We need a new 1 kW AC servo motor for builders of packaging machines and feeders. Their axes start and stop all day, so a light rotor matters more to them than anything else. The ratings are 3.2 N m at 3000 rpm, 6700 rpm at most and a peak of 8 N m, or 9.5 N m on our next larger amplifier. Rotor inertia is to be 0.721 kg cm2, within 10 %. It must know its absolute position after a power cut, turns included, and without a battery. We'll build 10,000 a year.

It has to drop into existing machines: 90 mm square flange, 80 h7 pilot 3 mm high, four M6 screws on a 100 mm circle put in from behind, and a plain 19 h6 shaft standing 40 mm out. Keep it within 135 mm behind the mounting face, 60 mm from the axis to the top of the socket, and 4 kg. The shaft takes 686 N sideways at half its length and 196 N pushed inward. Power and feedback come through our own latching plug, which closes over a 26 x 16 mm socket and carries three phases, earth, 5 V and a data pair. IP67 with the plug on, leaving out the shaft's passage. Air is 0 to 60 °C, and customers bolt it to an aluminium plate of at least 400 x 400 x 20 mm, good for about 3 W/K.

The 200 V amplifier usually sold for 1 kW gives 5.2 A continuously and 17 A at peak; the larger one gives 11 A, and 30 A for a second. Both have a 283 V bus. If one trips at top speed, the motor mustn't push the bus above that, even with a cold motor. We're a servo motor maker, so hard tooling is fine at this volume, but I have nobody to feed coils into slots by hand.

# The design

**How slim a rotor**

The inertia limit comes first: 0.721 plus 10 % is 0.79 kg cm2. For a given magnetic loading, torque goes with diameter squared times length, and inertia with the fourth power of diameter times length. So the rotor should be long and slim, until the 135 mm of body length stops it.

I settle on 34.4 mm over the magnets and 54 mm of stack. As a solid of 7600 kg/m3 that is π × 7600 × 0.054 × 0.0172⁴ / 2 = 0.56 kg cm2. With shaft ends, balance rings, bearing rings and encoder hub I estimate 0.76. A 40 mm rotor of the same torque would be 40 mm long and have 0.76 in the active part alone, too much once the rest is added. A 30 mm one would need 71 mm of stack, and the body would grow from 119 to 136 mm.

The shear in the gap is 3.2 / (2π × 0.0177² × 0.054) = 30 kPa at rated torque and 89 kPa at 9.5 N m. That calls for strong magnets, so I take N45UH neodymium, a grade for hot rotors. They sit in three rows of eight. With 12 slots and 8 poles, cogging repeats every 15°, so each row is turned 5° from the last to cancel its main part. Studs and pockets on the sintered cores set that angle.

A magnet of 4.3 g pulls outward with 0.0043 × 0.0153 × 702² = 32 N at 6700 rpm. The glue can hold that, but a loose magnet would wreck the motor, so a stainless tube with a 0.2 mm wall goes over all three rows. It leaves a running gap of 0.45 mm to the 35.9 mm stator bore.

**Turns against the bus**

The bus limit sets the winding. To get 3.2 N m from the usual amplifier's 5.2 A I need 0.62 N m/A, and at 6700 rpm with cold magnets that gives about 395 V, far over 283 V. With 33 turns a coil and four coils in series I get 3.2 / 7.4 = 0.43 N m/A. That makes 0.432 × 702 / √3 × √2 = 248 V peak when hot. Magnets gain about 12 % from 100 °C down to 0 °C, so 277 V when cold. One more turn would give 286 V. The price is current: this motor belongs on the larger amplifier.

Nobody is to feed coils by hand, and a winding needle would have to work through a slot opening of 2.6 mm with 1.25 mm wire. So the stator is twelve separate teeth, each wound from outside and then slid into its neighbour's dovetail. Concentrated coils also keep the ends short. Each tooth is 108 sheets of 0.5 mm, interlocked in a progressive die, which pays at 13 million sheets a year. Moulded PPS end pieces, hot-formed PPSU liners and a flat film between coils insulate it. A ring-shaped heavy-copper board joins the coils in star, and epoxy fills the slots and carries heat outward.

**Housing**

The M6 screws must reach the flange from behind. A full 90 mm square would block them, so the frame is an 89 mm tube with four flat arms 56.5 mm wide. A 10 mm screw head passes the tube with 0.5 mm to spare. The arms hold the threads for the end brackets. That section is constant, so it is extruded in 6063, sawn and bored.

The frame is shrunk on the stator with 0.10 to 0.135 mm. From 20 to 95 °C the aluminium outgrows the steel by 82 × 11e-6 × 75 = 0.068 mm, so it stays tight by at least 0.032 mm, less the segment ring's own tolerance, which is still to be set. A 3 mm dowel sets the stator's angle.

Both brackets and the encoder cover are die-cast A380, machined where they fit. Long through bolts would tie both joints together; I want the rear one closed before the rotor goes in, so each bracket has its own four screws. The front ones are M5 cap screws sunk 0.8 mm under the mounting face. O-rings on the three spigots, a gasket under the socket and a ring for the plug do the sealing.

**Shaft and bearings**

With 686 N at 20 mm out, and bearing centres 7 and 94.5 mm behind the face, the front bearing carries 686 × 114.5 / 87.5 = 898 N and the rear one 212 N. A 6204 of about 12.7 kN gives (12.7 / 0.898)³ = 2800 million turns, some 15,700 hours at 3000 rpm. The 20 mm journal sees 686 × 27 = 18.5 N m, or 24 MPa. Tripled for the notches of the grooves beside it that is 72 MPa, little against the 250 MPa or so that C45 bears in reversed bending.

The front bearing locates the shaft. Its seat opens about 0.04 mm over the steel ring when hot, so the ring is bonded as well as held by a circlip. The rear 6002 slides against a wave washer, with an O-ring in its seat against creep. At 32 mm across it passes the stator's bore, so the finished rotor goes in from the front.

**Position without a battery**

An encoder with bearings of its own would add length and a coupling. Instead a glass disc sits on a hub on the shaft's tail, read by two opposite heads, whose mean cancels run-out. A small magnet in the hub drives a pulse pickup that counts turns without supply. A gear train could count them too, but it wears. A drawn steel cup shields the board from stray fields.

The socket stands on a pad on the cover. Its earth pin is 1.5 mm longer than the others, so it makes first. Three phase leads of 0.75 mm² end in a latching plug, whose header stands on the winding board and comes through a slot in the rear bracket. Earth has its own screw, and four thin wires plug into the encoder board. Each lead runs in one arc round the steel cup.

**Putting it together**

The frame is heated to 200 °C, the stator ring is slid in from the rear, and the resin is poured. On the rotor, cores and balance rings are pressed on before the magnets are glued; then it is magnetised and balanced, and gets its rear bearing. The rear bracket is screwed on, and the rotor is guided in with its front bracket. The hub slides on to a gap gauge and is locked, then come carrier, board, calibration and shield. With the cover held beside the motor, the earth lead is screwed on and both plugs go in; then the cover closes. The hot-surface sign is stuck on last.

For service, four screws free the cover, and two more the shield over the encoder. Bearings are a bench job, as the front screws hide behind the machine's plate. A potted stator can't be rewound.

**Against the brief**

- Flange, pilot, holes, shaft and plug: the first four are met, with 90 mm, 80 h7 × 3, four 6.6 mm holes on 100 mm, and 19 h6 × 40. The socket has its 26 × 16 mm and eight contacts; their places and the latch must be checked against the plug's drawing.
- Size: met, 119 of 135 mm behind the face and 52.5 of 60 mm to the socket's top.
- Mass: met by estimate: stator 1.8, rotor with bearings 0.8 and the rest 0.9 make about 3.5 kg of the 4 allowed.
- Inertia: 0.76 by estimate against 0.79 kg cm2, only 4 % in hand; to be tested.
- 3.2 N m, 8 N m and 9.5 N m: expected at 7.4, 21.5 and 30 A on the larger amplifier; to be tested.
- The same on the usual amplifier: missed. 17 A gives at most 0.43 × 17 = 7.3 N m, and 5.2 A holds 2.2 N m. I chose the bus limit over the smaller amplifier. Will you sell this motor with the larger one only? The usual one would need a second winding of 0.62 N m/A, which the bus limits to 6700 × 283 / 395 = 4800 rpm.
- 6700 rpm and 283 V: 277 V by estimate, only 2 % in hand, and magnets of one grade vary by about as much. Their strength must be capped in the order, or the coils cut to 32 turns for 269 V; to be tested cold.
- Shaft loads: strength is met, sideways by the 72 MPa above and inward by the shaft's circlip groove, which bears about 5 kN against 196 N. A push beyond the washer's 27 to 58 N shifts the rotor back through the front bearing's end play, perhaps 0.24 mm. The encoder's gap of 1.6 mm, set within 0.2, can then shrink to 1.16 mm, and the reading heads must be made to bear that; to be tested.
- 60 °C air: a phase has 0.30 ohm at 20 °C and 37 % more at 115 °C, so copper loses 3 × 7.4² × 0.30 × 1.37 = 68 W. With iron, bearings and connections that is about 95 W, and 95 / 3 = 32 K puts the housing at 92 °C. To be tested; on a smaller plate the torque must be reduced. Bare metal at 92 °C burns at a touch, so a yellow hot-surface sign, 30 mm a side, sits on top of the frame, and the mounting instructions, not yet written, must call for an airy guard wherever hands can reach the motor.
- IP67: to be tested.
- Position without a battery: to be tested. The reading heads and turn counter are chips of our own, still to be developed and not in the model yet.
- 10,000 a year without hand-fed coils: the second is met, as a machine winds each coil on its open tooth. The winding time for 120,000 coils a year has yet to be worked out.

The internal power plug is rated 13 A and sees 30 A for a second, so its heating needs a trial too.

The model below has only the one winding. I won't release it until you have settled the amplifier; a second winding, whose turns and wire are still to be worked out, can follow later.

design.py (build123d, millimetres) builds the pieces and their assembly, and ends with product, the parts list, where each made piece names the folder of its shop programs. Its other words: bodies: what moves as one, the first standing still; joins: how the copies of a body hold; joints: a tree, each at 0 in the pose drawn; flexible: thin and springy; cables: drawn only; order: each copy with the way it comes from, and how far; show: about six seconds of the product at work; stands: false if it is held, hung or bolted down; mounted: what a wall, door or bench holds; in_place: wound, tied or threaded where it sits; carries: the load of its use; yearly: how many are made in a year; spec: the ratings, loads, sizes and flows of such a product; drives: what moves each axis; tolerances: datums, sizes and fits that matter, by piece. Part 1 of 3:

FILE: design.py
"""The type is sold with 3.2 N m at 3000 rpm, 6700 rpm at most, a peak of 8 N m (9.5 on the next larger amplifier), a rotor of
0.721 kg cm2 and 3.6 kg. Its slim rotor is its purpose: it gives less torque than the low-inertia motors that share this
housing, and gains speed several times as fast.

Pieces are drawn with z along the shaft, toward its tip, and y up. A name that ends in _Z is a place along the
shaft, counted from the mounting face; one that ends in _AT is counted from the piece's own origin."""

import functools
import math

from build123d import *


# ---------------------------------------------------------------- ratings
VOLTS, WATTS, RATED_RPM, TOP_RPM = 200, 1000, 3000, 6700
RATED_TORQUE, RATED_AMPS = 3.2, 7.4  # wound so that its back EMF at top speed stays under the 200 V, with cold magnets too
PEAK_TORQUE = 9.5  # with magnets at 100 C the winding gives 8 N m at 21.5 A, and 9.8 at the larger amplifier's 30 A
ROTOR_INERTIA = 0.721  # kg cm2, within 10 %

# ---------------------------------------------------------------- outline of the housing
FLANGE = 90
FLANGE_R = 10
ARM_W = 56.5  # the four flat sides
ARM_R = 2
WAIST_D = 89  # the tube between them, which the heads of the mounting screws pass
WAIST_R = 4
FRONT_L = 14
FRAME_L = 73.5
REAR_L = 10
COVER_L = 21.5
FRAME_Z = -FRONT_L
REAR_Z = FRAME_Z - FRAME_L
COVER_Z = REAR_Z - REAR_L
SCREW_CIRCLE = 94
FRONT_SCREW_A = 60  # front and cover screws stand on one side of each flat,
REAR_SCREW_A = 30  # the rear screws on the other
CLEAR = {2: 2.4, 3: 3.4, 4: 4.5, 5: 5.5, 6: 6.6}  # clearance holes, ISO 273
PITCH = {2: 0.4, 3: 0.5, 4: 0.7, 5: 0.8}

# ---------------------------------------------------------------- die castings
STOCK = 0.5  # on machined faces
DRAFT = 1
CORE_DRAFT = 2
STEEP_DRAFT = 4  # on short cores, and where steel shuts on steel
CORE_PIN_UNDER = 1  # a cored hole's narrow end, under the drill
CAST_R = 1

# ---------------------------------------------------------------- spigots and their O-rings
SPIGOT_L = 4.5
FRONT_SPIGOT_D = 81  # both brackets sit in the frame with H7/js7, which centres the rotor in the stator
REAR_SPIGOT_D = 84  # its bore in the frame passes the stator and its key
SHRINK_GROWTH = 0.06  # that bore opens so much when the frame is shrunk on the stator, and the rear spigot is turned so much larger
COVER_SPIGOT_D, COVER_SPIGOT_PLAY = 79, 0.03
CORD = 1.5
GROOVE_W = 2
GROOVE_DEPTH = 1.2
GROOVE_AT = 1.3  # from the spigot's root
LEAD_IN = 0.5
EDGE, FINE_EDGE = 0.3, 0.2  # broken edges

# ---------------------------------------------------------------- bearings
FRONT_BEARING = (20, 47, 14)  # 6204: bore, outside, width
REAR_BEARING = (15, 32, 9)  # 6002
FRONT_INNER_D = 28.6
REAR_INNER_D = 20.4
BALLS, BALL_SHARE, RACE_PLAY, BEARING_SEAL_T = 8, 0.29, 0.04, 1.2  # a ball takes this share of outside less bore
FRONT_BEARING_Z = -14  # rear faces
REAR_BEARING_Z = -99
JOURNAL_FIT = 0.005  # k5; both bearings are C3, so that they keep their play when pressed on and warm
BORE_UNDER = 0.005  # an inner ring's bore is sold 0 to 0.01 under its size (ISO 492), and is drawn at the middle
SEAT_PLAY = 0.02  # H7: the front outer ring is bonded in it, the rear one slides
CREEP_GROOVE_DEPTH = 1.3  # a greased O-ring in the rear seat centres the warm outer ring and keeps it from creeping; it drags with some 10 N
BORE_CLIP_T, BORE_CLIP_GROOVE, BORE_CLIP_SLOT = 1.75, 49.5, 1.85  # DIN 472 47
BORE_CLIP_LUG, BORE_CLIP_B, BORE_CLIP_HOLE, BORE_CLIP_GAP = 6.4, 4.4, 2.5, 7.3
SHAFT_CLIP_T, SHAFT_CLIP_GROOVE, SHAFT_CLIP_SLOT = 1.2, 19, 1.3  # DIN 471 20
SHAFT_CLIP_LUG, SHAFT_CLIP_B, SHAFT_CLIP_HOLE, SHAFT_CLIP_GAP = 4, 2.6, 2, 3.6
WAVE_OD, WAVE_ID, WAVE_T, WAVE_H = 31.6, 26.4, 0.4, 1.6  # as fitted
WAVE_PRESS = 0.3

# ---------------------------------------------------------------- front bracket
PILOT_D = 80  # h7
PILOT_H = 3
MOUNT_CIRCLE = 100  # four M6 on the diagonals
EAR_T = 10
EAR_ROOT_R = 3
RECESS_DRAFT = 10
HEAD_SEAT_D = 11.2  # flat seat behind each ear, for an M6 cap screw (DIN 974-1) and its ISO 7092 washer
WINDOW_W = 10.5  # the pocket of each cap screw opens to the side
WINDOW_DEPTH = 5.8
WINDOW_R = 3
CAP_SEAT_D = 9
SHAFT_HOLE_D = 30  # passes the shaft's circlip, and the sleeve that backs the inner ring while the rotor is pressed in
CLIP_ROOM_D = 40  # round the inner ring and its circlip
CLIP_ROOM_AT = 1.2
FRONT_BOSS_D = 55
FRONT_BOSS_AT = -19.7  # leaves the 3.8 beyond the groove that DIN 472 asks
FRONT_HOLLOW_D = 76
FRONT_WEB_AT = -1
CORE_OUT, CORE_OUT_W, CORE_OUT_AT = [(40.8, 18), (39.5, 24)], 4.6, -3  # lightens each solid arm from the joint face
FACE_POCKET_R, FACE_POCKET_A, FACE_POCKET_W, FACE_POCKET_AT = 43.3, 10, 3.6, -6  # and each corner from the mounting face
CORE_HOLE_D, CORE_HOLE_AT, CORE_HOLE_DEPTH = 3, (16.5, 42), 7  # and the metal beside each screw, in both brackets
FRONT_RIBS, RIB_T, FRONT_RIB_AT = 8, 2.5, -13

# ---------------------------------------------------------------- frame
FRAME_TAPS = {5: 10, 4: 8}  # thread: depth
TAP_RUN_OUT = 3  # pitches of plain hole under a thread
REAR_BORE_L = 4.8  # for the rear spigot
KEYWAY_L = 14  # from the rear face
SIGN_SIDE, SIGN_R, SIGN_T = 30, 2, 0.2  # hot-surface sign on the upper flat

# ---------------------------------------------------------------- rear bracket
NOTCH_R = 4.5  # round the head of each rear screw
NOTCH_DEPTH = 2.5
REAR_HOLLOW_D = 79
REAR_STEP_AT = -7
REAR_FLOOR_D = 72
REAR_WEB_AT = -11  # the web's inner face
REAR_BACK_AT = -REAR_L - SPIGOT_L
REAR_BOSS_D = 38
REAR_BOSS_AT = -2
REAR_RIB_AT = -7.5  # top of the screw bosses; the ribs end CAST_R lower
REAR_RIB_ANGLES = (30, 90, 150, 270, 330)
SCREW_BOSS_D = 7.5
ENCODER_PILOT_D, ENCODER_PILOT_H = 36, 1.5
PILOT_NOTCH_W = 4.4  # clocks the carrier, and lets a key reach the hub's set screw
HUB_HOLE_D = 22
PLUG_SLOTS = [((14, 5.4, 1), 31.7), ((6, 7.6, 1.5), 32.9)]  # for the power header and for its latch: outline, radius of its middle
EARTH_R, EARTH_A, EARTH_LUG_A = 34, 290, 30  # earth screw, and the way that its lug points

# ---------------------------------------------------------------- encoder cover
COVER_FLANGE = 89.5
COVER_FLANGE_T = 4.5
COVER_FLANGE_R = 0.5  # its rear edge
CUP_D = 83.2  # at its root
CUP_R = 2
CUP_ROOT_R = 0.7
COVER_WALL = 2
COVER_BORE_L = 6  # it runs out well inside the pad's window
PAD_W = 36.6
PAD_TOP = 44.8
PAD_EDGE = 1
SOCKET_Z = -107.2  # the receptacle's middle
PAD_WINDOW = (20.4, 9.4, 2)  # length, width, corner
GASKET, GASKET_W = (26, 16, 4), 3
GASKET_T, GASKET_SEAT, GASKET_ROOM = 1.5, 1.15, 0.45  # the seat is wider by this room all round, for the rubber to spread
PAD_TAP_DEPTH = 4.4

# ---------------------------------------------------------------- receptacle: x across the motor, y to its rear, z up
BASE = (35, 20, 2)
BASE_T = 1.4
BASE_AT = 1.2
BASE_SCREWS = (30.6, 16)
SHELL = (26, 16, 4)
SHELL_H = 7.7
SHELL_WALL = 2
SEAL_AT = 4.8
SEAL_GROOVE_W, SEAL_GROOVE_DEPTH = 1.8, 1.1
LUG_W, LUG_T, LUG_SHOULDER, LUG_TIP_W, LUG_H = 7.2, 2, 5.9, 2.2, 7.6
CATCH_AT, CATCH_W, CATCH_DEPTH = 3.6, 2, 0.5  # the plug's latch drops into this groove inside each lug
KEY_W, KEY_OUT, KEY_H = 4, 1.1, 3.6  # the ramp that keys the plug
INSERT_PLAY = 0.1
INSERT_LEDGE = 0.8
INSERT_KEY_AT, INSERT_KEY_W = -5, 2.4  # a rib across the shell's ledge lets the insert in one way only
INSERT_FLOOR = 1.8
INSERT_WALL = 0.9
INSERT_TOP, INSERT_SKIRT, SKIRT = 7.2, 1.3, (19.4, 7.6, 1)
# Creepage (IEC 60664-1, 250 V): 2.6 between power barrels, and 5.5 from a phase to a signal, with the barrier between them on both sides.
BARRIER_AT = 4.1
GATE_BOSS_D = 1.8  # in the lower barrier; the gate's vestige stands on its end, free inside the cover
POWER_PINS = [(-7.5, 1.8), (-4.4, -1.8), (-1.3, 1.8)]  # U, V, W
EARTH_PIN = (1.8, -1.8)
SIGNAL_PINS = [(6, 1.5), (8.3, 1.5), (6, -1.5), (8.3, -1.5)]  # 5 V, 0 V, data A, data B
PIN_TIP, EARTH_TIP = 5.7, 7.2  # earth makes first and breaks last
POWER_CONTACT = (PIN_TIP, 1.5, 2.7, 2.1, 1.3, 3)  # tip, pin, collar, barrel, solder cup and its depth
EARTH_CONTACT = (EARTH_TIP, *POWER_CONTACT[1:])
SIGNAL_CONTACT = (PIN_TIP, 1, 1.9, 1.5, 0.9, 2)
PIN_TAIL, COLLAR_AT, COLLAR_T = -4.5, 0.1, 0.8

# ---------------------------------------------------------------- stator
SLOTS = 12
STATOR_D = 82  # the frame's bore, M7
SHRINK_FIT = 0.1  # the stack is so much larger; with M7 that makes 0.1 to 0.135, which stays tight up to 125 C, and the frame runs at 95 C
STATOR_BORE = 35.9
STACK_L = 54  # held within half a sheet by the count
STACK_Z = -28  # front face
STACK_REAR_Z = STACK_Z - STACK_L
SHEET_T = 0.5
SHEETS = round(STACK_L / SHEET_T)
DIMPLES, DIMPLE_D, DIMPLE_H = (23, 30.5), 1.2, 0.25  # along the tooth; they interlock the sheets
TOOTH_W = 6
TOOTH_ROOT_R = 0.5
YOKE_AT = 35.2  # a segment lies along x: the yoke's flat inner face,
SHOE_AT, SHOE_TIP_AT, SHOE_W = 19.6, 18.6, 6.8  # and the shoe at the tooth's tip: narrow, so that little flux crosses the slot at peak current
KEY_AT, KEY_D, KEY_PLAY, KEY_A = 38.7, 2, 0.02, 0.9  # round dovetail between neighbours: its middle lies so many degrees past the joint, so it is undercut
STATOR_KEY = (3, 8)  # a dowel in the notch of one segment and in the frame's keyway
STATOR_KEY_R, STATOR_KEY_A, STATOR_KEY_PLAY = 40.3, 60, 0.1
PEG_AT, PEG_D, PEG_L, PEG_PLAY = 36.3, 2, 2.5, 0.1
LINER_T = 0.25
LINER_LAP = 1.8  # the liner runs so far past each end of the stack, and lies on the insulator
LINER_SHOE_L, LINER_YOKE_L = 1.5, 6.2  # its legs on the shoe and on the yoke, where it meets its neighbour
LINER_DRAFT, LINER_TRIM = 35, 0.25  # the yoke's leg leans so far to the pull, along which it is trimmed; a trimmed edge may stand so far out
SEPARATOR, SEPARATOR_T = (17, 62, 5), 0.25  # the film between two coils: deep, long, and the corner that leads it in over the liners
SADDLE_H, SADDLE_R = 3, 1
SADDLE_CORE = (13, 3, 2)  # hollow under the saddle: length, width, depth
INNER_GUIDE_AT, INNER_GUIDE_H = 18.2, 5.6
GUIDE_T, OUTER_GUIDE_W, OUTER_GUIDE_H = 1.8, 16.6, 8.8  # it holds the wiring board 1.3 clear of the coil
WIRE_SLOT_W = 1.23  # grips the enamelled wire
POST_D, POST_H, POST_HOLE = 1.4, 1.4, 1.6  # on the outer guide; twelve of them locate the wiring board
POST_AT = YOKE_AT + GUIDE_T / 2
YOKE_PLATE_D, YOKE_PLATE_T = 76.6, 1.2
WIRE_D, TURNS = 1.18, 33  # in layers of 12, 10, 7 and 4; four coils in series make a phase of 0.3 ohm at 20 C
ENAMELLED_D, LAYER = 1.25, 1.08  # IEC 60317, grade 1
COIL_STEPS = [(19.9, 1), (21.8, 2), (26.2, 3), (29.5, 4)]  # where each step begins along the tooth, and its layers
COIL_END_AT = YOKE_AT - LINER_T
TAIL_AT, TAIL_PITCH, TAIL_OUT = 35.7, 4.8, 0.8  # the wire's ends stand in the guide's slots, and through the wiring board
WIRING_OD, WIRING_ID, WIRING_T = 76, 42, 1.6
WIRING_Z = STACK_REAR_Z - OUTER_GUIDE_H
TAIL_HOLE = 1.5
RESIN_FRONT_Z, RESIN_REAR_Z = STACK_Z + OUTER_GUIDE_H, -94
RESIN_RECESS_D, RESIN_RECESS_Z = 56.6, -20.2  # round the front bearing's boss
RESIN_REAR_D, RESIN_REAR_BORE, RESIN_STEP_Z = 77.4, 40, -88.7

# ---------------------------------------------------------------- power plug inside the cover: Micro-Fit+, three ways
POWER_R, POWER_A = 31.7, 195  # over a slot, between two coils
POWER_PITCH, POWER_HOLE = 3, 1
HEADER_PIN, HEADER_PIN_OUT = 0.64, 0.8  # square; once soldered they are cropped to stand so far out of the board, clear of the coil ends
POWER_HEADER = (12.6, 4.4, 9.9)  # along the row, across it, high
POWER_PLUG = (9.8, 4.1, 7.4)  # what stands out of the header
SILO, SILO_L, SILO_PLAY, SILO_CORNER = 2.4, 6.6, 0.1, 0.7  # a contact's tube; the first has two cut corners, which key the plug
LATCH_W, LATCH_T, LATCH_OUT, LATCH_BITE = 2.8, 0.8, 1.4, 0.5
LATCH_AT, LATCH_RAMP = 6.6, 2.4  # the header's catch: its height over the board, and its length
LEAD_D = 1.6  # 0.75 mm2 in fluoropolymer, 600 V

# ---------------------------------------------------------------- rotor
SHAFT_D = 19  # h6
SHAFT_OUT = 40
SHAFT_CHAMFER = 0.8
CENTRE_D = 4
COLLAR_D = 26
CORE_SEAT_D = 20
CORE_FIT = 0.04
REAR_SHOULDER_D = 18
TAIL_D, TAIL_PLAY, TAIL_Z = 8, 0.01, -105.8
FLAT_AT, FLAT_L = 3.5, 4  # on the tail, for the hub's set screw
RELIEF_W, RELIEF_DEPTH = SHAFT_CLIP_SLOT, 0.25  # where the grinding wheel runs out
POLES = 8
ROWS = 3
ROW_L = STACK_L / ROWS
SKEW = 5  # from row to row
CORE_D = 28
CORE_RIB_W, CORE_RIB_H = 1, 0.6
STUD_R, STUD_D, STUD_H, STUD_PLAY, STUD_DRAFT = 12.4, 1.6, 0.8, 0.1, 10  # two studs enter the pockets of the next core, which sets the skew
ROTOR_D = 34.4
MAGNET_EDGE_T, MAGNET_ARC = 2.6, 40  # 30 A puts up to 690 kA/m against them at 130 C, where grade UH bears 800
MAGNET_L = ROW_L - 0.4  # short of the core, so that nothing presses on its ends
SLEEVE_D, SLEEVE_T, SLEEVE_PLAY = 34.6, 0.2, 0.08  # drawn tube 35 x 0.2; its bore clears the tallest magnets, and adhesive fills the gap
RING_T, RING_LAND = 4, 0.05
RING_HOLES, RING_HOLE_D, RING_HOLE_CIRCLE = 12, 3, 26  # for balancing putty; two take the first core's studs

# ---------------------------------------------------------------- encoder
ENCODER_A = -120  # carrier, board and shield are turned so far about the shaft
HUB_Z = -106.5  # the disc's seat. The hub slides on the tail until a gauge of 3 fits between disc and pilot; the optical gap is then 1.6 within 0.2
HUB_D, HUB_L = 20, 5.2
HUB_SPIGOT_D, HUB_SPIGOT_L = 15, 1.9
SET_SCREW, SET_SCREW_AT, SET_SCREW_KEY = (3, 5), 2.4, 1.5
DISC_D, DISC_T = 31, 1
TRACK_R = 13
COUNT_MAGNET = (10, 2)
GLUE_PLAY = 0.1
CARRIER_H, CARRIER_WALL, CARRIER_PLAY = 8, 2, 0.25
CARRIER_BOSS_D, CARRIER_KEY_OUT = 7.6, 1.3
LIMITER_D = 5  # a steel sleeve in each boss takes the screw's clamp
BOARD_D, BOARD_T = 51, 1.2
BOARD_SCREW_R, BOARD_SCREW_A = 21.7, 30
BOARD_PEG_D, BOARD_PEG_R, BOARD_PEG_ANGLES = 1.5, 19.1, (0, 195)
BOARD_HOLE = 3.2
HEADER = (8.25, 4.05, 4.25)  # JST GH, four ways: across, deep, high
HEADER_AT = 21
PLUG, PLUG_IN = (6.25, 5.2, 3.2), 3.2
SIGNAL_D, SIGNAL_PITCH = 0.8, 1.25  # AWG 28
SHIELD_D, SHIELD_H, SHIELD_T, SHIELD_R = 54, 14.5, 0.5, 1.5
SHIELD_RIM_D, SHIELD_SCREW_R, SHIELD_EAR_W = 58.4, 33, 8
SHIELD_WINDOW, SHIELD_WINDOW_AT = (12, 7, 1), -9.8  # passes the harness plug
ENCODER_Z = REAR_Z + REAR_BACK_AT
BOARD_Z = ENCODER_Z - CARRIER_H
LUG_RING_D, LUG_HOLE, LUG_SHEET, LUG_BARREL_D, LUG_BARREL_AT, LUG_BARREL_L = 8, 4.3, 0.8, 3.3, 6, 4.8

# ---------------------------------------------------------------- screws: thread, length, head diameter and height
FRONT_SCREW = (5, 16, 8.5, 5)
REAR_SCREW = (4, 14, 7, 2.6)
COVER_SCREW = (4, 12, 7, 2.6)
EARTH_SCREW = (4, 8, 7, 2.6)
BOARD_SCREW = (3, 16, 5.6, 2.4)
SHIELD_SCREW = (3, 6, 5.6, 2.4)
SOCKET_SCREW = (2, 5, 4, 1.6)
HEX_KEY = 4
KNURLS, KNURL_DEPTH, KNURL_L = 40, 0.15, 3.8  # straight, round the cap screws' heads
LOCK_WASHER, LOCK_WASHER_SPLIT = (4.6, 7.6, 0.9), 0.3  # DIN 127 B M4, pressed flat


def tan(degrees):
    return math.tan(math.radians(degrees))


def polar(radius, angle):
    return radius * math.cos(math.radians(angle)), radius * math.sin(math.radians(angle))


def circle_of(radius, count, start):
    return [polar(radius, start + 360 * k / count) for k in range(count)]


FRONT_SCREWS = circle_of(SCREW_CIRCLE / 2, 4, FRONT_SCREW_A)
REAR_SCREWS = circle_of(SCREW_CIRCLE / 2, 4, REAR_SCREW_A)
MOUNT_HOLES = circle_of(MOUNT_CIRCLE / 2, 4, 45)
BOARD_SCREWS = circle_of(BOARD_SCREW_R, 3, BOARD_SCREW_A)
BOARD_PEGS = [polar(BOARD_PEG_R, a) for a in BOARD_PEG_ANGLES]
SHIELD_EARS = circle_of(SHIELD_SCREW_R, 2, 0)
SHIELD_SCREWS = circle_of(SHIELD_SCREW_R, 2, ENCODER_A)
STATOR_KEY_POINT = polar(STATOR_KEY_R, STATOR_KEY_A)
EARTH_POINT = polar(EARTH_R, EARTH_A)
SOCKET_SCREWS = [(i * BASE_SCREWS[0] / 2, BASE_AT + j * BASE_SCREWS[1] / 2) for i in (-1, 1) for j in (-1, 1)]
TO_POWER = Rot(0, 0, POWER_A - 90)  # turns +y to the power header
POWER_PADS = [(TO_POWER * Pos(k * POWER_PITCH, POWER_R)).position for k in (1, 0, -1)]  # U, V, W
POSTS = circle_of(POST_AT, SLOTS, 0)
COIL_TAILS = [[(Rot(0, 0, 360 * k / SLOTS) * Pos(TAIL_AT, side * TAIL_PITCH / 2)).position for side in (-1, 1)] for k in range(SLOTS)]
PAD_PLANE = Plane((0, PAD_TOP, SOCKET_Z - COVER_Z), x_dir=(1, 0, 0), z_dir=(0, 1, 0))  # on the cover


# ================================================================ sketches that several pieces use
def half_section(*points):
    """A section to revolve about z, through (radius, z) points."""
    with BuildSketch(Plane.XZ) as section:
        Polygon(*points, align=None)
    return section.sketch


def band(inner_d, outer_d, z0, z1):
    return half_section((inner_d / 2, z0), (outer_d / 2, z0), (outer_d / 2, z1), (inner_d / 2, z1))


def cross_outline(size, z=0):
    """The housing's section: four flats on a tube, with room in the corners for the mounting screws."""
    with BuildSketch(Plane.XY.offset(z)) as outline:
        Circle((WAIST_D + size - FLANGE) / 2)
        RectangleRounded(size, ARM_W + size - FLANGE, ARM_R)
        RectangleRounded(ARM_W + size - FLANGE, size, ARM_R)
        fillet([v for v in outline.vertices() if math.hypot(v.X, v.Y) < FLANGE / 2], WAIST_R)
    return outline.sketch


def rounded(size, inset=0, plane=Plane.XY):
    length, width, corner = size
    with BuildSketch(plane) as outline:
        RectangleRounded(length - 2 * inset, width - 2 * inset, corner - inset)
    return outline.sketch


def spigot_cut(diameter, root, way, play=0):
    """What the lathe takes off round a spigot: the joint face, the O-ring's groove and the lead-in."""
    r, floor = (diameter - play) / 2, diameter / 2 - GROOVE_DEPTH
    steps = [(FLANGE, 0), (r, 0), (r, GROOVE_AT), (floor, GROOVE_AT), (floor, GROOVE_AT + GROOVE_W), (r, GROOVE_AT + GROOVE_W),
             (r, SPIGOT_L - LEAD_IN), (r - LEAD_IN, SPIGOT_L), (FRONT_BOSS_D / 2 + CORD, SPIGOT_L), (FRONT_BOSS_D / 2 + CORD, SPIGOT_L + CORD), (FLANGE, SPIGOT_L + CORD)]
    return half_section(*[(radius, root + way * along) for radius, along in steps])


def core_pin(drill, wide_end, narrow_end):
    """The tapered pin that cores a hole for the drill."""
    narrow = (drill - CORE_PIN_UNDER) / 2
    with BuildPart() as pin:
        revolve(half_section((0, wide_end), (narrow + abs(wide_end - narrow_end) * tan(1.5 * DRAFT), wide_end), (narrow, narrow_end), (0, narrow_end)), Axis.Z)
    return pin.part


def tapped_hole(thread, depth):
    """A blind thread going down from z = 0, with the drill's run-out and point."""
    core, end = (thread - PITCH[thread]) / 2, -depth - TAP_RUN_OUT * PITCH[thread]
    with BuildPart() as hole:
        revolve(half_section((0, 0), (thread / 2, 0), (thread / 2, -depth), (core, -depth), (core, end), (0, end - core * tan(20))), Axis.Z)
    return hole.part


def screw_notch(floor):
    """The notch at a rear screw, open to the corner of its arm, from its floor to the rear."""
    x, y = REAR_SCREWS[0]
    with BuildPart() as notch:
        with BuildSketch(Plane.XY.offset(floor)):
            with Locations((x - NOTCH_R, y - NOTCH_R)):
                RectangleRounded(4 * NOTCH_R, 4 * NOTCH_R, NOTCH_R, align=(Align.MIN, Align.MIN))
        extrude(amount=-COVER_FLANGE_T - 2 * STOCK)
        draft(notch.faces().filter_by(Axis.Z, reverse=True), Plane.XY.offset(floor), CORE_DRAFT)
    return notch.part


# ================================================================ front bracket: z = 0 is the mounting face
def corner_recess():
    """The room behind an ear."""
    with BuildPart() as recess:
        with BuildSketch(Plane.XY.offset(-FRONT_L - STOCK)) as corner:
            with Locations((ARM_W / 2 - STOCK, ARM_W / 2 - STOCK)):
                Rectangle(FLANGE / 3, FLANGE / 3, align=(Align.MIN, Align.MIN))
            Circle(WAIST_D / 2 - STOCK, mode=Mode.SUBTRACT)
            fillet(corner.vertices(), WAIST_R + STOCK)
        extrude(amount=FRONT_L + STOCK - EAR_T, taper=RECESS_DRAFT)
        fillet(recess.edges().group_by(Axis.Z)[-1], EAR_ROOT_R)
    return recess.part


def screw_pocket():
    """The seat of a cap screw's head, and its window in the flange's side."""
    rise = WINDOW_DEPTH + STOCK
    spread = rise * tan(STEEP_DRAFT)
    with BuildPart() as pocket:
        with BuildSketch(Plane.XZ) as window:
            Polygon((-WINDOW_W / 2 - STOCK * tan(STEEP_DRAFT), STOCK), (spread - WINDOW_W / 2, -WINDOW_DEPTH), (WINDOW_W / 2 - spread, -WINDOW_DEPTH),
                    (WINDOW_W / 2 + STOCK * tan(STEEP_DRAFT), STOCK), align=None)
            fillet(window.vertices().group_by(Axis.Y)[0], WINDOW_R)
        extrude(amount=WINDOW_W, dir=(0, 1, 0))
        revolve(half_section((0, STOCK), (CAP_SEAT_D / 2 + spread + EDGE, STOCK), (CAP_SEAT_D / 2, -WINDOW_DEPTH), (0, -WINDOW_DEPTH)), Axis.Z)
    return Pos(FRONT_SCREWS[0]) * pocket.part


def core_out():
    with BuildPart() as pocket:
        with BuildSketch(Plane.XY.offset(-FRONT_L - STOCK)):
            SlotArc(Edge.make_line(*CORE_OUT), CORE_OUT_W)
        extrude(amount=CORE_OUT_AT + FRONT_L + STOCK, taper=1.5 * CORE_DRAFT)
        fillet(pocket.edges().group_by(Axis.Z)[-1], CAST_R)
    return pocket.part


def face_pocket():
    with BuildPart() as pocket:
        with BuildSketch(Plane.XY.offset(STOCK)):
            SlotArc(Edge.make_circle(FACE_POCKET_R, start_angle=45 - FACE_POCKET_A / 2, end_angle=45 + FACE_POCKET_A / 2), FACE_POCKET_W)
        extrude(amount=FACE_POCKET_AT - STOCK, taper=STEEP_DRAFT)
        fillet(pocket.edges().group_by(Axis.Z)[0], CAST_R)
    return pocket.part


def core_hole():
    """A blind cored hole going down from z = 0."""
    with BuildPart() as hole:
        with BuildSketch():
            Circle(CORE_HOLE_D / 2)
        extrude(amount=-CORE_HOLE_DEPTH, taper=STEEP_DRAFT)
        fillet(hole.edges().sort_by(Axis.Z)[0], CAST_R - EDGE)
    return hole.part


def front_hollow():
    """The ribbed hollow between the bearing's boss and the spigot."""
    mouth = FRONT_BOSS_AT - STOCK
    lean = (FRONT_WEB_AT - mouth) * tan(CORE_DRAFT)
    with BuildPart() as hollow:
        revolve(half_section((FRONT_BOSS_D / 2, mouth), (FRONT_HOLLOW_D / 2, mouth), (FRONT_HOLLOW_D / 2 - lean, FRONT_WEB_AT), (FRONT_BOSS_D / 2 + lean, FRONT_WEB_AT)), Axis.Z)
        fillet(hollow.edges().group_by(Axis.Z)[-1], 1.5 * CAST_R)
        with PolarLocations(0, FRONT_RIBS):
            add(rib(FRONT_RIB_AT, 0, FLANGE / 2), mode=Mode.SUBTRACT)
        fillet([e for e in hollow.edges(Select.NEW) if e.center().Z > mouth + 1], CAST_R - EDGE)
    return hollow.part


def rib(top, root, length):
    """A drafted rib along x with a round top."""
    spread = abs(top - root) * tan(CORE_DRAFT)
    with BuildPart() as web:
        with BuildSketch(Plane.YZ) as section:
            Polygon((-RIB_T / 2, top), (RIB_T / 2, top), (RIB_T / 2 + spread, root), (-RIB_T / 2 - spread, root), align=None)
            fillet([v for v in section.vertices() if abs(v.Y - top) < EDGE], CAST_R)
        extrude(amount=length, dir=(1, 0, 0))
    return web.part


@functools.cache
def front_casting():
    rear, tip, boss = -FRONT_L - STOCK, -FRONT_L - SPIGOT_L - STOCK, FRONT_BOSS_AT - STOCK
    seat_r, seat = FRONT_BEARING[1] / 2 - STOCK, FRONT_BEARING_Z + FRONT_BEARING[2] - STOCK
    with BuildPart() as casting:
        with BuildSketch(Plane.XY.offset(STOCK)):
            RectangleRounded(FLANGE, FLANGE, FLANGE_R)
        extrude(amount=rear - STOCK, taper=DRAFT)
        with PolarLocations(0, 4):
            add(corner_recess(), mode=Mode.SUBTRACT)
        fillet([e for e in casting.edges() if is_recess_rim(e)], CAST_R)
        with BuildSketch(Plane.XY.offset(-EAR_T)):
            with Locations(*MOUNT_HOLES):
                Circle(HEAD_SEAT_D / 2)
        add(extrude(amount=rear + EAR_T - STOCK, taper=-STEEP_DRAFT, mode=Mode.PRIVATE), mode=Mode.SUBTRACT)
        with BuildSketch(Plane.XY.offset(STOCK)):  # pilot
            Circle(PILOT_D / 2 + STOCK)
        extrude(amount=PILOT_H, taper=STEEP_DRAFT)
        with BuildSketch(Plane.XY.offset(rear)):  # spigot
            Circle(FRONT_SPIGOT_D / 2 + STOCK + EDGE)
        extrude(amount=tip - rear, taper=STEEP_DRAFT)
        with Locations((0, 0, boss)):  # bearing boss
            Cylinder(FRONT_BOSS_D / 2 + RIB_T, tip - boss, align=(Align.CENTER, Align.CENTER, Align.MIN))
        add(front_hollow(), mode=Mode.SUBTRACT)
        revolve(half_section((0, boss), (seat_r + EDGE, boss), (seat_r - EDGE, seat), (CLIP_ROOM_D / 2, seat), (CLIP_ROOM_D / 2 - STOCK, CLIP_ROOM_AT), (0, CLIP_ROOM_AT)),
                Axis.Z, mode=Mode.SUBTRACT)
        with PolarLocations(0, 4):
            add(screw_pocket(), mode=Mode.SUBTRACT)
            add(core_out(), mode=Mode.SUBTRACT)
            add(face_pocket(), mode=Mode.SUBTRACT)
            add(Pos(*CORE_HOLE_AT, rear) * Rot(180, 0, 0) * core_hole(), mode=Mode.SUBTRACT)
        with Locations(*MOUNT_HOLES):
            add(core_pin(CLEAR[6], STOCK, -EAR_T), mode=Mode.SUBTRACT)
        with Locations(*FRONT_SCREWS):
            add(core_pin(CLEAR[5], -WINDOW_DEPTH, rear), mode=Mode.SUBTRACT)
    return casting.part


def is_recess_rim(edge):
    """An edge where a recess meets the flange's side."""
    middle = edge @ 0.5
    return -FRONT_L - STOCK + EDGE < middle.Z < -EAR_T + EDGE and (max(abs(middle.X), abs(middle.Y)) > FLANGE / 2 - STOCK or math.hypot(middle.X, middle.Y) > MOUNT_CIRCLE / 2 + FLANGE_R / 2)


def make_front_bracket():
    pilot, seat_r, seat = PILOT_D / 2, (FRONT_BEARING[1] + SEAT_PLAY) / 2, FRONT_BEARING_Z + FRONT_BEARING[2]
    with BuildPart() as bracket:
        add(front_casting())
        revolve(half_section((0, 2 * PILOT_H), (FLANGE, 2 * PILOT_H), (FLANGE, 0), (pilot, 0), (pilot, PILOT_H - EDGE), (pilot - EDGE, PILOT_H), (SHAFT_HOLE_D / 2 + EDGE, PILOT_H),
                             (SHAFT_HOLE_D / 2, PILOT_H - EDGE), (SHAFT_HOLE_D / 2, seat), (0, seat)), Axis.Z, mode=Mode.SUBTRACT)
        revolve(spigot_cut(FRONT_SPIGOT_D, -FRONT_L, -1), Axis.Z, mode=Mode.SUBTRACT)
        revolve(half_section((0, seat), (seat_r, seat), (seat_r, FRONT_BOSS_AT + LEAD_IN), (seat_r + LEAD_IN, FRONT_BOSS_AT), (FRONT_BOSS_D / 2 + 1, FRONT_BOSS_AT),
                             (FRONT_BOSS_D / 2 + 1, FRONT_BOSS_AT - 1), (0, FRONT_BOSS_AT - 1)), Axis.Z, mode=Mode.SUBTRACT)  # seat of the 6204, H7
        revolve(band(0, BORE_CLIP_GROOVE, FRONT_BEARING_Z - BORE_CLIP_SLOT, FRONT_BEARING_Z), Axis.Z, mode=Mode.SUBTRACT)
        with Locations(*MOUNT_HOLES):
            Hole(CLEAR[6] / 2)
        with Locations(*FRONT_SCREWS):
            Hole(CLEAR[5] / 2)
    return bracket.part


# ================================================================ frame: z = 0 is its front face
def make_frame():
    front, seat, rear, shoulder, step = FRONT_SPIGOT_D / 2, STATOR_D / 2, REAR_SPIGOT_D / 2, STACK_Z - FRAME_Z, REAR_BORE_L - FRAME_L
    with BuildPart() as frame:
        extrude(cross_outline(FLANGE), -FRAME_L)
        revolve(half_section((0, 0), (front + LEAD_IN, 0), (front, -2 * LEAD_IN), (front, shoulder), (seat, shoulder), (seat, step + LEAD_IN), (seat + LEAD_IN, step), (rear, step),
                             (rear, 2 * LEAD_IN - FRAME_L), (rear + LEAD_IN, -FRAME_L), (0, -FRAME_L)), Axis.Z, mode=Mode.SUBTRACT)
        with Locations((*polar(STATOR_KEY_R + STATOR_KEY_PLAY, STATOR_KEY_A), KEYWAY_L - FRAME_L)):  # keyway
            Cylinder(STATOR_KEY[0] / 2, KEYWAY_L, align=(Align.CENTER, Align.CENTER, Align.MAX), mode=Mode.SUBTRACT)
        with Locations(*FRONT_SCREWS):
            add(tapped_hole(5, FRAME_TAPS[5]), mode=Mode.SUBTRACT)
        with Locations(*[Pos(x, y, -FRAME_L) * Rot(180, 0, 0) for x, y in REAR_SCREWS]):
            add(tapped_hole(4, FRAME_TAPS[4]), mode=Mode.SUBTRACT)
    return frame.part


def make_warning_sign():
    """A printed triangle; z = 0 lies on the frame."""
    with BuildPart() as sign:
        with BuildSketch() as outline:
            Polygon(*circle_of(SIGN_SIDE / math.sqrt(3), 3, 90), align=None)
            fillet(outline.vertices(), SIGN_R)
        extrude(amount=SIGN_T)
    return sign.part


# ================================================================ rear bracket: z = 0 is its face toward the frame
REAR_SEAT_AT = REAR_BEARING_Z - WAVE_H - REAR_Z
CREEP_RING_AT = REAR_BEARING_Z + REAR_BEARING[2] / 2 - REAR_Z
CREEP_GROOVE_D = REAR_BEARING[1] + 2 * CREEP_GROOVE_DEPTH
REAR_TAPS = {3: BOARD_SCREWS + SHIELD_SCREWS, 4: [EARTH_POINT]}


def rear_hollow():
    """The hollow round the bearing's boss, with the ribs and screw bosses left standing."""
    mouth, boss = SPIGOT_L + STOCK, REAR_BOSS_AT + STOCK
    wall = REAR_HOLLOW_D / 2 - (mouth - REAR_STEP_AT) * tan(CORE_DRAFT)
    foot = REAR_STEP_AT - wall + REAR_FLOOR_D / 2
    with BuildPart() as hollow:
        revolve(half_section((0, mouth), (REAR_HOLLOW_D / 2, mouth), (wall, REAR_STEP_AT), (REAR_FLOOR_D / 2 + EDGE, foot), (REAR_FLOOR_D / 2, REAR_WEB_AT),
                             (REAR_BOSS_D / 2 + STOCK, REAR_WEB_AT), (REAR_BOSS_D / 2, boss), (0, boss)), Axis.Z)
        fillet(hollow.edges().group_by(Axis.Z)[0], CAST_R)
        with Locations(*[Rot(0, 0, a) for a in REAR_RIB_ANGLES]):
            add(rib(REAR_RIB_AT - CAST_R, REAR_WEB_AT - STOCK, FLANGE / 2), mode=Mode.SUBTRACT)
        with Locations(*[(x, y, REAR_WEB_AT) for x, y in REAR_TAPS[3] + REAR_TAPS[4]]):
            height = REAR_RIB_AT - REAR_WEB_AT
            Cone(SCREW_BOSS_D / 2 + height * tan(STEEP_DRAFT), SCREW_BOSS_D / 2, height, align=(Align.CENTER, Align.CENTER, Align.MIN), mode=Mode.SUBTRACT)
    return hollow.part


def plug_slot():
    """The way for the power header through the web."""
    with BuildPart() as slot:
        for outline, radius in PLUG_SLOTS:
            extrude(rounded(outline, 0, Plane((0, radius, REAR_BACK_AT - STOCK))), REAR_STEP_AT - REAR_BACK_AT + STOCK, taper=-STEEP_DRAFT)
    return TO_POWER * slot.part


def pilot_notch():
    with BuildPart() as notch:
        with BuildSketch(Plane.XY.offset(REAR_BACK_AT)):
            with Locations((0, HUB_HOLE_D / 2 - 2 * STOCK)):
                Rectangle(PILOT_NOTCH_W, (ENCODER_PILOT_D - HUB_HOLE_D) / 2 + 4 * STOCK, align=(Align.CENTER, Align.MIN))
        extrude(amount=-ENCODER_PILOT_H - STOCK, taper=-STEEP_DRAFT)
    return notch.part


@functools.cache
def rear_casting():
    seat_r, back = REAR_BEARING[1] / 2 - STOCK, REAR_BACK_AT - STOCK
    with BuildPart() as casting:
        extrude(cross_outline(FLANGE, STOCK), -REAR_L - 2 * STOCK, taper=DRAFT)
        with BuildSketch(Plane.XY.offset(STOCK)):  # spigot for the frame
            Circle(REAR_SPIGOT_D / 2 + STOCK + EDGE)
        extrude(amount=SPIGOT_L, taper=STEEP_DRAFT)
        with BuildSketch(Plane.XY.offset(-REAR_L - STOCK)):  # spigot for the cover
            Circle(COVER_SPIGOT_D / 2 + STOCK + EDGE)
        extrude(amount=-SPIGOT_L, taper=STEEP_DRAFT)
        with BuildSketch(Plane.XY.offset(back)):  # pilot for the encoder
            Circle(ENCODER_PILOT_D / 2 + STOCK)
        extrude(amount=-ENCODER_PILOT_H, taper=STEEP_DRAFT)
        with PolarLocations(0, 4):
            add(screw_notch(NOTCH_DEPTH - REAR_L), mode=Mode.SUBTRACT)
            for place in (CORE_HOLE_AT, CORE_HOLE_AT[::-1]):
                add(Pos(*place, STOCK) * core_hole(), mode=Mode.SUBTRACT)
        add(rear_hollow(), mode=Mode.SUBTRACT)
        add(plug_slot(), mode=Mode.SUBTRACT)
        add(pilot_notch(), mode=Mode.SUBTRACT)
        revolve(half_section((0, 0), (seat_r + EDGE, 0), (seat_r - EDGE, REAR_SEAT_AT + STOCK), (0, REAR_SEAT_AT + STOCK)), Axis.Z, mode=Mode.SUBTRACT)
        with Locations(*REAR_SCREWS):
            add(core_pin(CLEAR[4], STOCK, NOTCH_DEPTH - REAR_L), mode=Mode.SUBTRACT)
        with Locations(*FRONT_SCREWS):
            add(core_pin(4 - PITCH[4] + EDGE, STOCK, -REAR_L - STOCK), mode=Mode.SUBTRACT)
    return casting.part


def make_rear_bracket():
    seat_r, pilot, end = (REAR_BEARING[1] + SEAT_PLAY) / 2, ENCODER_PILOT_D / 2, REAR_BACK_AT - ENCODER_PILOT_H
    with BuildPart() as bracket:
        add(rear_casting())
        revolve(spigot_cut(REAR_SPIGOT_D + SHRINK_GROWTH, 0, 1), Axis.Z, mode=Mode.SUBTRACT)
        revolve(spigot_cut(COVER_SPIGOT_D, -REAR_L, -1, COVER_SPIGOT_PLAY), Axis.Z, mode=Mode.SUBTRACT)
        revolve(half_section((0, 0), (REAR_BOSS_D / 2 + 1, 0), (REAR_BOSS_D / 2 + 1, REAR_BOSS_AT), (seat_r + LEAD_IN, REAR_BOSS_AT), (seat_r, REAR_BOSS_AT - LEAD_IN),
                             (seat_r, REAR_SEAT_AT), (HUB_HOLE_D / 2, REAR_SEAT_AT), (HUB_HOLE_D / 2, end), (pilot - EDGE, end), (pilot, end + EDGE), (pilot, REAR_BACK_AT),
                             (COVER_SPIGOT_D / 2, REAR_BACK_AT), (COVER_SPIGOT_D / 2, end - 1), (0, end - 1)), Axis.Z, mode=Mode.SUBTRACT)  # seat of the 6002, H7, and the back
        revolve(band(0, CREEP_GROOVE_D, CREEP_RING_AT - GROOVE_W / 2, CREEP_RING_AT + GROOVE_W / 2), Axis.Z, mode=Mode.SUBTRACT)
        with Locations(*REAR_SCREWS):
            Hole(CLEAR[4] / 2)
        with Locations(*FRONT_SCREWS):  # M4, for the cover
            Hole(2)
        for thread, places in REAR_TAPS.items():
            with Locations(*[(x, y, REAR_BACK_AT) for x, y in places]):
                Hole(thread / 2, REAR_RIB_AT - REAR_BACK_AT + 1)
    return bracket.part


# ================================================================ encoder cover: z = 0 is its face toward the rear bracket
def pad_window():
    """The way from the pad into the cover; a slide forms it."""
    with BuildPart() as window:
        extrude(rounded(PAD_WINDOW, -EDGE, PAD_PLANE.offset(2 * STOCK)), -PAD_TOP / 4, taper=CORE_DRAFT)
    return window.part


@functools.cache
def cover_casting():
    with BuildPart() as casting:
        with BuildSketch(Plane.XY.offset(-COVER_FLANGE_T)):  # cup
            Circle(CUP_D / 2)
        extrude(amount=COVER_FLANGE_T - COVER_L, taper=DRAFT)
        fillet(casting.edges().sort_by(Axis.Z)[0], CUP_R)
        extrude(cross_outline(COVER_FLANGE, STOCK), -COVER_FLANGE_T - STOCK, taper=CORE_DRAFT)
        fillet(casting.faces().filter_by_position(Axis.Z, -COVER_FLANGE_T - EDGE, -COVER_FLANGE_T + EDGE)[0].outer_wire().edges(), COVER_FLANGE_R)
        fillet([e for e in casting.edges().filter_by(GeomType.CIRCLE) if abs(e.radius - CUP_D / 2) < 0.01], CUP_ROOT_R)
        with PolarLocations(0, 4):
            add(screw_notch(STOCK), mode=Mode.SUBTRACT)
        add(connector_pad())
        add(cover_hollow(), mode=Mode.SUBTRACT)
        add(pad_window(), mode=Mode.SUBTRACT)
        with Locations(*FRONT_SCREWS):
            add(core_pin(CLEAR[4], STOCK, -COVER_FLANGE_T), mode=Mode.SUBTRACT)
    return casting.part


def connector_pad():
    with BuildPart() as pad:
        with BuildSketch(Plane.XY.offset(STOCK)):
            with Locations((0, PAD_TOP + STOCK + EDGE)):
                Rectangle(PAD_W, PAD_TOP / 4, align=(Align.CENTER, Align.MAX))
        extrude(amount=-COVER_L - STOCK, taper=DRAFT)
        chamfer(pad.faces().sort_by(Axis.Z)[0].edges().filter_by(Axis.Y), PAD_EDGE)
    return pad.part


def cover_hollow():
    with BuildPart() as hollow:
        with BuildSketch(Plane.XY.offset(STOCK)):
            Circle(COVER_SPIGOT_D / 2 - EDGE)
        extrude(amount=COVER_WALL - COVER_L - STOCK, taper=CORE_DRAFT)
        fillet(hollow.edges().sort_by(Axis.Z)[0], CAST_R)
    return hollow.part


def make_encoder_cover():
    bore = COVER_SPIGOT_D / 2
    with BuildPart() as cover:
        add(cover_casting())
        revolve(half_section((0, 1), (FLANGE, 1), (FLANGE, 0), (bore + LEAD_IN, 0), (bore, -2 * LEAD_IN), (bore, -COVER_BORE_L), (0, -COVER_BORE_L)), Axis.Z, mode=Mode.SUBTRACT)
        with Locations(PAD_PLANE.location):
            Box(FLANGE / 2, 2 * COVER_L, 2, align=(Align.CENTER, Align.CENTER, Align.MIN), mode=Mode.SUBTRACT)
        extrude(rounded(GASKET, -GASKET_ROOM, PAD_PLANE), -GASKET_SEAT, mode=Mode.SUBTRACT)
        with Locations(*[PAD_PLANE.location * Pos(x, y) for x, y in SOCKET_SCREWS]):
            add(tapped_hole(2, PAD_TAP_DEPTH), mode=Mode.SUBTRACT)
        with Locations(*FRONT_SCREWS):
            Hole(CLEAR[4] / 2)
    return cover.part

# ================================================================ receptacle: z = 0 lies on the pad
def shell_room():
    """The shell's inside: the plug's opening above, the ledge for the insert below."""
    with BuildPart() as room:
        extrude(rounded(SHELL, SHELL_WALL, Plane.XY.offset(BASE_T)), SHELL_H - BASE_T, taper=-CORE_DRAFT)
        extrude(rounded(SHELL, SHELL_WALL - INSERT_LEDGE), BASE_T, taper=CORE_DRAFT)
        add(insert_key(), mode=Mode.SUBTRACT)
    return room.part


def insert_key(play=0):
    with BuildPart() as key:
        with Locations((INSERT_KEY_AT, SHELL[1] / 2 - SHELL_WALL - play)):
            Box(INSERT_KEY_W + 2 * play, SHELL_WALL, BASE_T, align=(Align.CENTER, Align.MIN, Align.MIN))
    return key.part


def make_receptacle_shell():
    with BuildPart() as shell:
        extrude(rounded(SHELL), SHELL_H)
        chamfer(shell.edges().group_by(Axis.Z)[-1], EDGE)
        groove = Plane.XY.offset(SEAL_AT - SEAL_GROOVE_W / 2)
        extrude(rounded(SHELL, -1, groove) - rounded(SHELL, SEAL_GROOVE_DEPTH, groove), SEAL_GROOVE_W, mode=Mode.SUBTRACT)
        extrude(rounded(BASE, 0, Plane((0, BASE_AT, 0))), BASE_T)
        with BuildSketch(Plane.YZ):  # key
            Polygon((-SHELL[1] / 2 + EDGE, 0), (-SHELL[1] / 2 - KEY_OUT, 0), (-SHELL[1] / 2 - KEY_OUT, BASE_T), (-SHELL[1] / 2 - STOCK, KEY_H), (-SHELL[1] / 2 + EDGE, KEY_H), align=None)
        extrude(amount=KEY_W / 2, both=True)
        with BuildSketch(Plane.YZ.offset(BASE[0] / 2 - LUG_T), Plane.YZ.offset(-BASE[0] / 2)):  # latch lugs
            Polygon((-LUG_W / 2, BASE_T), (LUG_W / 2, BASE_T), (LUG_W / 2, LUG_SHOULDER), (LUG_TIP_W / 2, LUG_H), (-LUG_TIP_W / 2, LUG_H), (-LUG_W / 2, LUG_SHOULDER), align=None)
        extrude(amount=LUG_T)
        with Locations(*[(side * (BASE[0] / 2 - LUG_T), 0, CATCH_AT) for side in (-1, 1)]):
            Box(2 * CATCH_DEPTH, 2 * LUG_W, CATCH_W, mode=Mode.SUBTRACT)
        add(shell_room(), mode=Mode.SUBTRACT)
        with Locations(*SOCKET_SCREWS):
            Hole(CLEAR[2] / 2)
    return shell.part


def contact_outline(tip, pin, collar, barrel, cup, depth):
    top = COLLAR_AT + COLLAR_T
    hollow = [(cup / 2, PIN_TAIL), (cup / 2, PIN_TAIL + depth)] if depth else []
    return [(0, tip), (pin / 4, tip), (pin / 2, tip - pin / 2), (pin / 2, top), (collar / 2, top), (collar / 2, COLLAR_AT), (barrel / 2, COLLAR_AT),
            (barrel / 2, PIN_TAIL), *hollow, (0, PIN_TAIL + depth)]


def contact(*size):
    with BuildPart() as piece:
        revolve(half_section(*contact_outline(*size)), Axis.Z)
    return piece.part


def make_power_contact():
    return contact(*POWER_CONTACT)


def make_earth_contact():
    return contact(*EARTH_CONTACT)


def make_signal_contact():
    return contact(*SIGNAL_CONTACT)


CONTACT_PLACES = [(POWER_CONTACT, POWER_PINS), (EARTH_CONTACT, [EARTH_PIN]), (SIGNAL_CONTACT, SIGNAL_PINS)]


def insert_body():
    wall, floor = SHELL_WALL + INSERT_PLAY, Plane.XY.offset(INSERT_FLOOR)
    with BuildPart() as insert:
        extrude(rounded(SHELL, wall - INSERT_LEDGE), BASE_T, taper=CORE_DRAFT)
        add(insert_key(INSERT_PLAY), mode=Mode.SUBTRACT)
        extrude(rounded(SHELL, wall, Plane.XY.offset(BASE_T)), INSERT_TOP - BASE_T, taper=DRAFT / 2)
        extrude(rounded(SHELL, wall + INSERT_WALL + INSERT_PLAY, floor), INSERT_TOP - INSERT_FLOOR, taper=-DRAFT / 2, mode=Mode.SUBTRACT)
        with BuildSketch(floor):  # barrier between power and signals
            with Locations((BARRIER_AT, 0)):
                Rectangle(INSERT_WALL, SHELL[1] - 2 * wall - INSERT_WALL)
        extrude(amount=INSERT_TOP - INSERT_FLOOR, taper=DRAFT / 2)
        extrude(rounded(SKIRT), -INSERT_SKIRT, taper=DRAFT)
        with BuildSketch(Plane.XY.offset(-INSERT_SKIRT)):  # the barrier goes on between the solder cups
            with Locations((BARRIER_AT, 0)):
                Rectangle(INSERT_WALL, SKIRT[1] - 2 * EDGE)
                Circle(GATE_BOSS_D / 2)
        extrude(amount=PIN_TAIL + INSERT_SKIRT, taper=DRAFT / 2)
    return insert.part


def make_connector_insert():
    with BuildPart() as insert:
        add(insert_body())
        for size, places in CONTACT_PLACES:
            piece = contact(*size)
            with Locations(*places):
                add(piece, mode=Mode.SUBTRACT)
    return insert.part


def make_connector_gasket():
    with BuildPart() as gasket:
        extrude(rounded(GASKET), GASKET_T)
        extrude(rounded(GASKET, GASKET_W), GASKET_T, mode=Mode.SUBTRACT)
    return gasket.part


def make_connector_seal():
    with BuildPart() as seal:  # an O-ring as it lies in the shell's groove
        path = rounded(SHELL, SEAL_GROOVE_DEPTH - CORD / 2).wire()
        with BuildSketch(Plane(path @ 0, z_dir=path % 0)):
            Circle(CORD / 2)
        sweep(path=path)
    return seal.part


# ================================================================ stator: a segment lies along x
HALF_SLOT_A = 180 / SLOTS


def segment_outline():
    """Yoke, tooth and shoe, without the dovetails."""
    side = [(STATOR_BORE / 4, SHOE_W / 2), (SHOE_TIP_AT, SHOE_W / 2), (SHOE_AT, TOOTH_W / 2), (YOKE_AT, TOOTH_W / 2), (YOKE_AT, YOKE_AT * tan(HALF_SLOT_A)), polar(FLANGE / 2, HALF_SLOT_A)]
    with BuildSketch() as outline:
        Polygon(*[(x, -y) for x, y in side], *side[::-1], align=None)
        fillet([v for v in outline.vertices() if abs(v.X - YOKE_AT) + abs(abs(v.Y) - TOOTH_W / 2) < EDGE], TOOTH_ROOT_R)
        Circle((STATOR_D + SHRINK_FIT) / 2, mode=Mode.INTERSECT)
        Circle(STATOR_BORE / 2, mode=Mode.SUBTRACT)
    return outline.sketch


def make_stator_lamination():
    with BuildPart() as sheet:
        with BuildSketch():
            add(segment_outline())
            with Locations(polar(KEY_AT, KEY_A + HALF_SLOT_A)):
                Circle((KEY_D - KEY_PLAY) / 2)
            with Locations(polar(KEY_AT, KEY_A - HALF_SLOT_A)):
                Circle(KEY_D / 2, mode=Mode.SUBTRACT)
            with Locations((STATOR_KEY_R, 0)):  # the winding machine grips this notch, too
                Circle((STATOR_KEY[0] + STATOR_KEY_PLAY) / 2, mode=Mode.SUBTRACT)
            with Locations((PEG_AT, 0)):
                Circle(PEG_D / 2, mode=Mode.SUBTRACT)
        extrude(amount=SHEET_T)
        for z, mode in ((SHEET_T, Mode.ADD), (0, Mode.SUBTRACT)):
            with Locations(*[(x, 0, z) for x in DIMPLES]):
                Cone(DIMPLE_D / 2 + DIMPLE_H, DIMPLE_D / 2, DIMPLE_H, align=(Align.CENTER, Align.CENTER, Align.MIN), mode=mode)
    return sheet.part


def make_stator_key():
    diameter, length = STATOR_KEY
    with BuildPart() as dowel:
        Cylinder(diameter / 2, length, align=(Align.CENTER, Align.CENTER, Align.MIN))
        chamfer(dowel.edges().filter_by(GeomType.CIRCLE), EDGE)
    return dowel.part


SHOE_A = math.degrees(math.atan2((SHOE_W - TOOTH_W) / 2, SHOE_AT - SHOE_TIP_AT))  # the shoe's slope


@functools.cache
def insulator_body():
    """Its flanks carry the iron's outline on, for the liners to lie on."""
    side = [(INNER_GUIDE_AT, SHOE_W / 2), (SHOE_TIP_AT, SHOE_W / 2), (SHOE_AT, TOOTH_W / 2), (COIL_STEPS[0][0], TOOTH_W / 2)]
    with BuildPart() as insulator:
        with BuildSketch(Plane.YZ.offset(SHOE_TIP_AT)) as saddle:
            Rectangle(TOOTH_W, SADDLE_H, align=(Align.CENTER, Align.MIN))
            fillet(saddle.vertices().group_by(Axis.Y)[-1], SADDLE_R)
        extrude(amount=POST_AT - SHOE_TIP_AT)
        with BuildSketch():  # plate on the yoke
            with Locations((POST_AT, 0)):
                Rectangle(FLANGE / 2, OUTER_GUIDE_W - GUIDE_T, align=(Align.MIN, Align.CENTER))
            Circle(YOKE_PLATE_D / 2, mode=Mode.INTERSECT)
        extrude(amount=YOKE_PLATE_T)
        with BuildSketch():  # inner guide
            Polygon(*[(x, -y) for x, y in side], *side[::-1], align=None)
        extrude(amount=INNER_GUIDE_H, taper=DRAFT / 2)
        with BuildSketch():  # outer guide
            with Locations((POST_AT, 0)):
                Rectangle(GUIDE_T, OUTER_GUIDE_W)
        extrude(amount=OUTER_GUIDE_H, taper=DRAFT / 2)
        with Locations((POST_AT, 0, OUTER_GUIDE_H)):
            Cone(POST_D / 2, POST_D / 2 - POST_H * tan(STUD_DRAFT), POST_H, align=(Align.CENTER, Align.CENTER, Align.MIN))
    return insulator.part


def make_end_insulator():
    """z = 0 lies on the end of the stack."""
    with BuildPart() as insulator:
        add(insulator_body())
        with BuildSketch(Plane.XY.offset(SADDLE_H)):  # slots that anchor the wire's two ends
            with Locations(*[(POST_AT, side * TAIL_PITCH / 2) for side in (-1, 1)]):
                Rectangle(2 * GUIDE_T, WIRE_SLOT_W)
        extrude(amount=OUTER_GUIDE_H, taper=-DRAFT / 2, mode=Mode.SUBTRACT)
        with BuildSketch():  # hollow, which also takes the top sheet's dimples
            with Locations((sum(DIMPLES) / 2, 0)):
                SlotOverall(*SADDLE_CORE[:2])
        extrude(amount=SADDLE_CORE[2], taper=CORE_DRAFT, mode=Mode.SUBTRACT)
        with BuildSketch():  # peg; the gate is in its tip, which stands free in the stack's hole
            with Locations((PEG_AT, 0)):
                Circle((PEG_D - PEG_PLAY) / 2)
        extrude(amount=-PEG_L, taper=DRAFT)
    return insulator.part


LINER_L = STACK_L + 2 * LINER_LAP


def liner_corners(inset=0, over=0):
    """The liner's face on the iron, or one so far inside: down the shoe, along the tooth, and along the yoke."""
    (run, rise), shoe = polar(LINER_SHOE_L + over, SHOE_A), polar(inset, 90 - SHOE_A)
    tooth, yoke, edge = TOOTH_W / 2 + inset, YOKE_AT - inset, TOOTH_W / 2 + LINER_YOKE_L + over - (LINER_T - inset) / tan(LINER_DRAFT)
    return [(SHOE_AT - run + shoe[0], TOOTH_W / 2 + rise + shoe[1]), (SHOE_AT + inset * tan(SHOE_A / 2), tooth), (yoke, tooth), (yoke, edge)]


def liner_outline(over=0):
    with BuildSketch() as outline:
        Polygon(*liner_corners(0, over), *liner_corners(LINER_T, over)[::-1], align=None)
    return outline.sketch


def make_slot_liner():
    """z = 0 is the middle of the stack."""
    with BuildPart() as liner:
        with BuildSketch() as section:
            add(liner_outline())
            for inset in (0, LINER_T):
                fillet([section.vertices().sort_by_distance((*corner, 0))[0] for corner in liner_corners(inset)[1:-1]], TOOTH_ROOT_R - inset)
        extrude(amount=LINER_L / 2, both=True)
    return liner.part


def make_phase_separator():
    """It stands in the middle of a slot, with one long edge on the two liners."""
    with BuildPart() as separator:
        extrude(rounded(SEPARATOR), SEPARATOR_T)
    return separator.part


def coil_turn(build_up, x):
    """The outline of a turn, so far out from the insulated tooth."""
    with BuildSketch(Plane.YZ.offset(x)) as turn:
        RectangleRounded(TOOTH_W + 2 * (LINER_T + build_up), STACK_L + 2 * (SADDLE_H + build_up), SADDLE_R + LINER_T + build_up)
    return turn.sketch


@functools.cache
def coil_body():
    """The stepped layers and the wire's two ends; z = 0 is the middle of the stack."""
    tip, foot = STACK_L / 2 + OUTER_GUIDE_H + WIRING_T + TAIL_OUT, STACK_L / 2 + SADDLE_H + LINER_T
    with BuildPart() as body:
        for start, layers in COIL_STEPS:
            extrude(coil_turn(ENAMELLED_D + (layers - 1) * LAYER, start), COIL_END_AT - start)
        for side in (-1, 1):
            with BuildLine(Plane.XZ.offset(side * TAIL_PITCH / 2)) as way:
                FilletPolyline((COIL_END_AT - WIRE_D, -foot - WIRE_D / 2), (TAIL_AT, -foot - WIRE_D / 2), (TAIL_AT, -tip), radius=0.6 * WIRE_D)
            with BuildSketch(Plane(way.line @ 0, z_dir=way.line % 0)):
                Circle(WIRE_D / 2)
            sweep()
    return body.part


def make_stator_coil():
    with BuildPart() as coil:
        add(coil_body())
        extrude(coil_turn(0, 0), YOKE_AT, mode=Mode.SUBTRACT)
        back = coil.faces().filter_by(Axis.X).sort_by(Axis.X)[-1]
        chamfer(back.inner_wires().sort_by(SortBy.LENGTH)[-1].edges(), LINER_T * 0.7)
    return coil.part
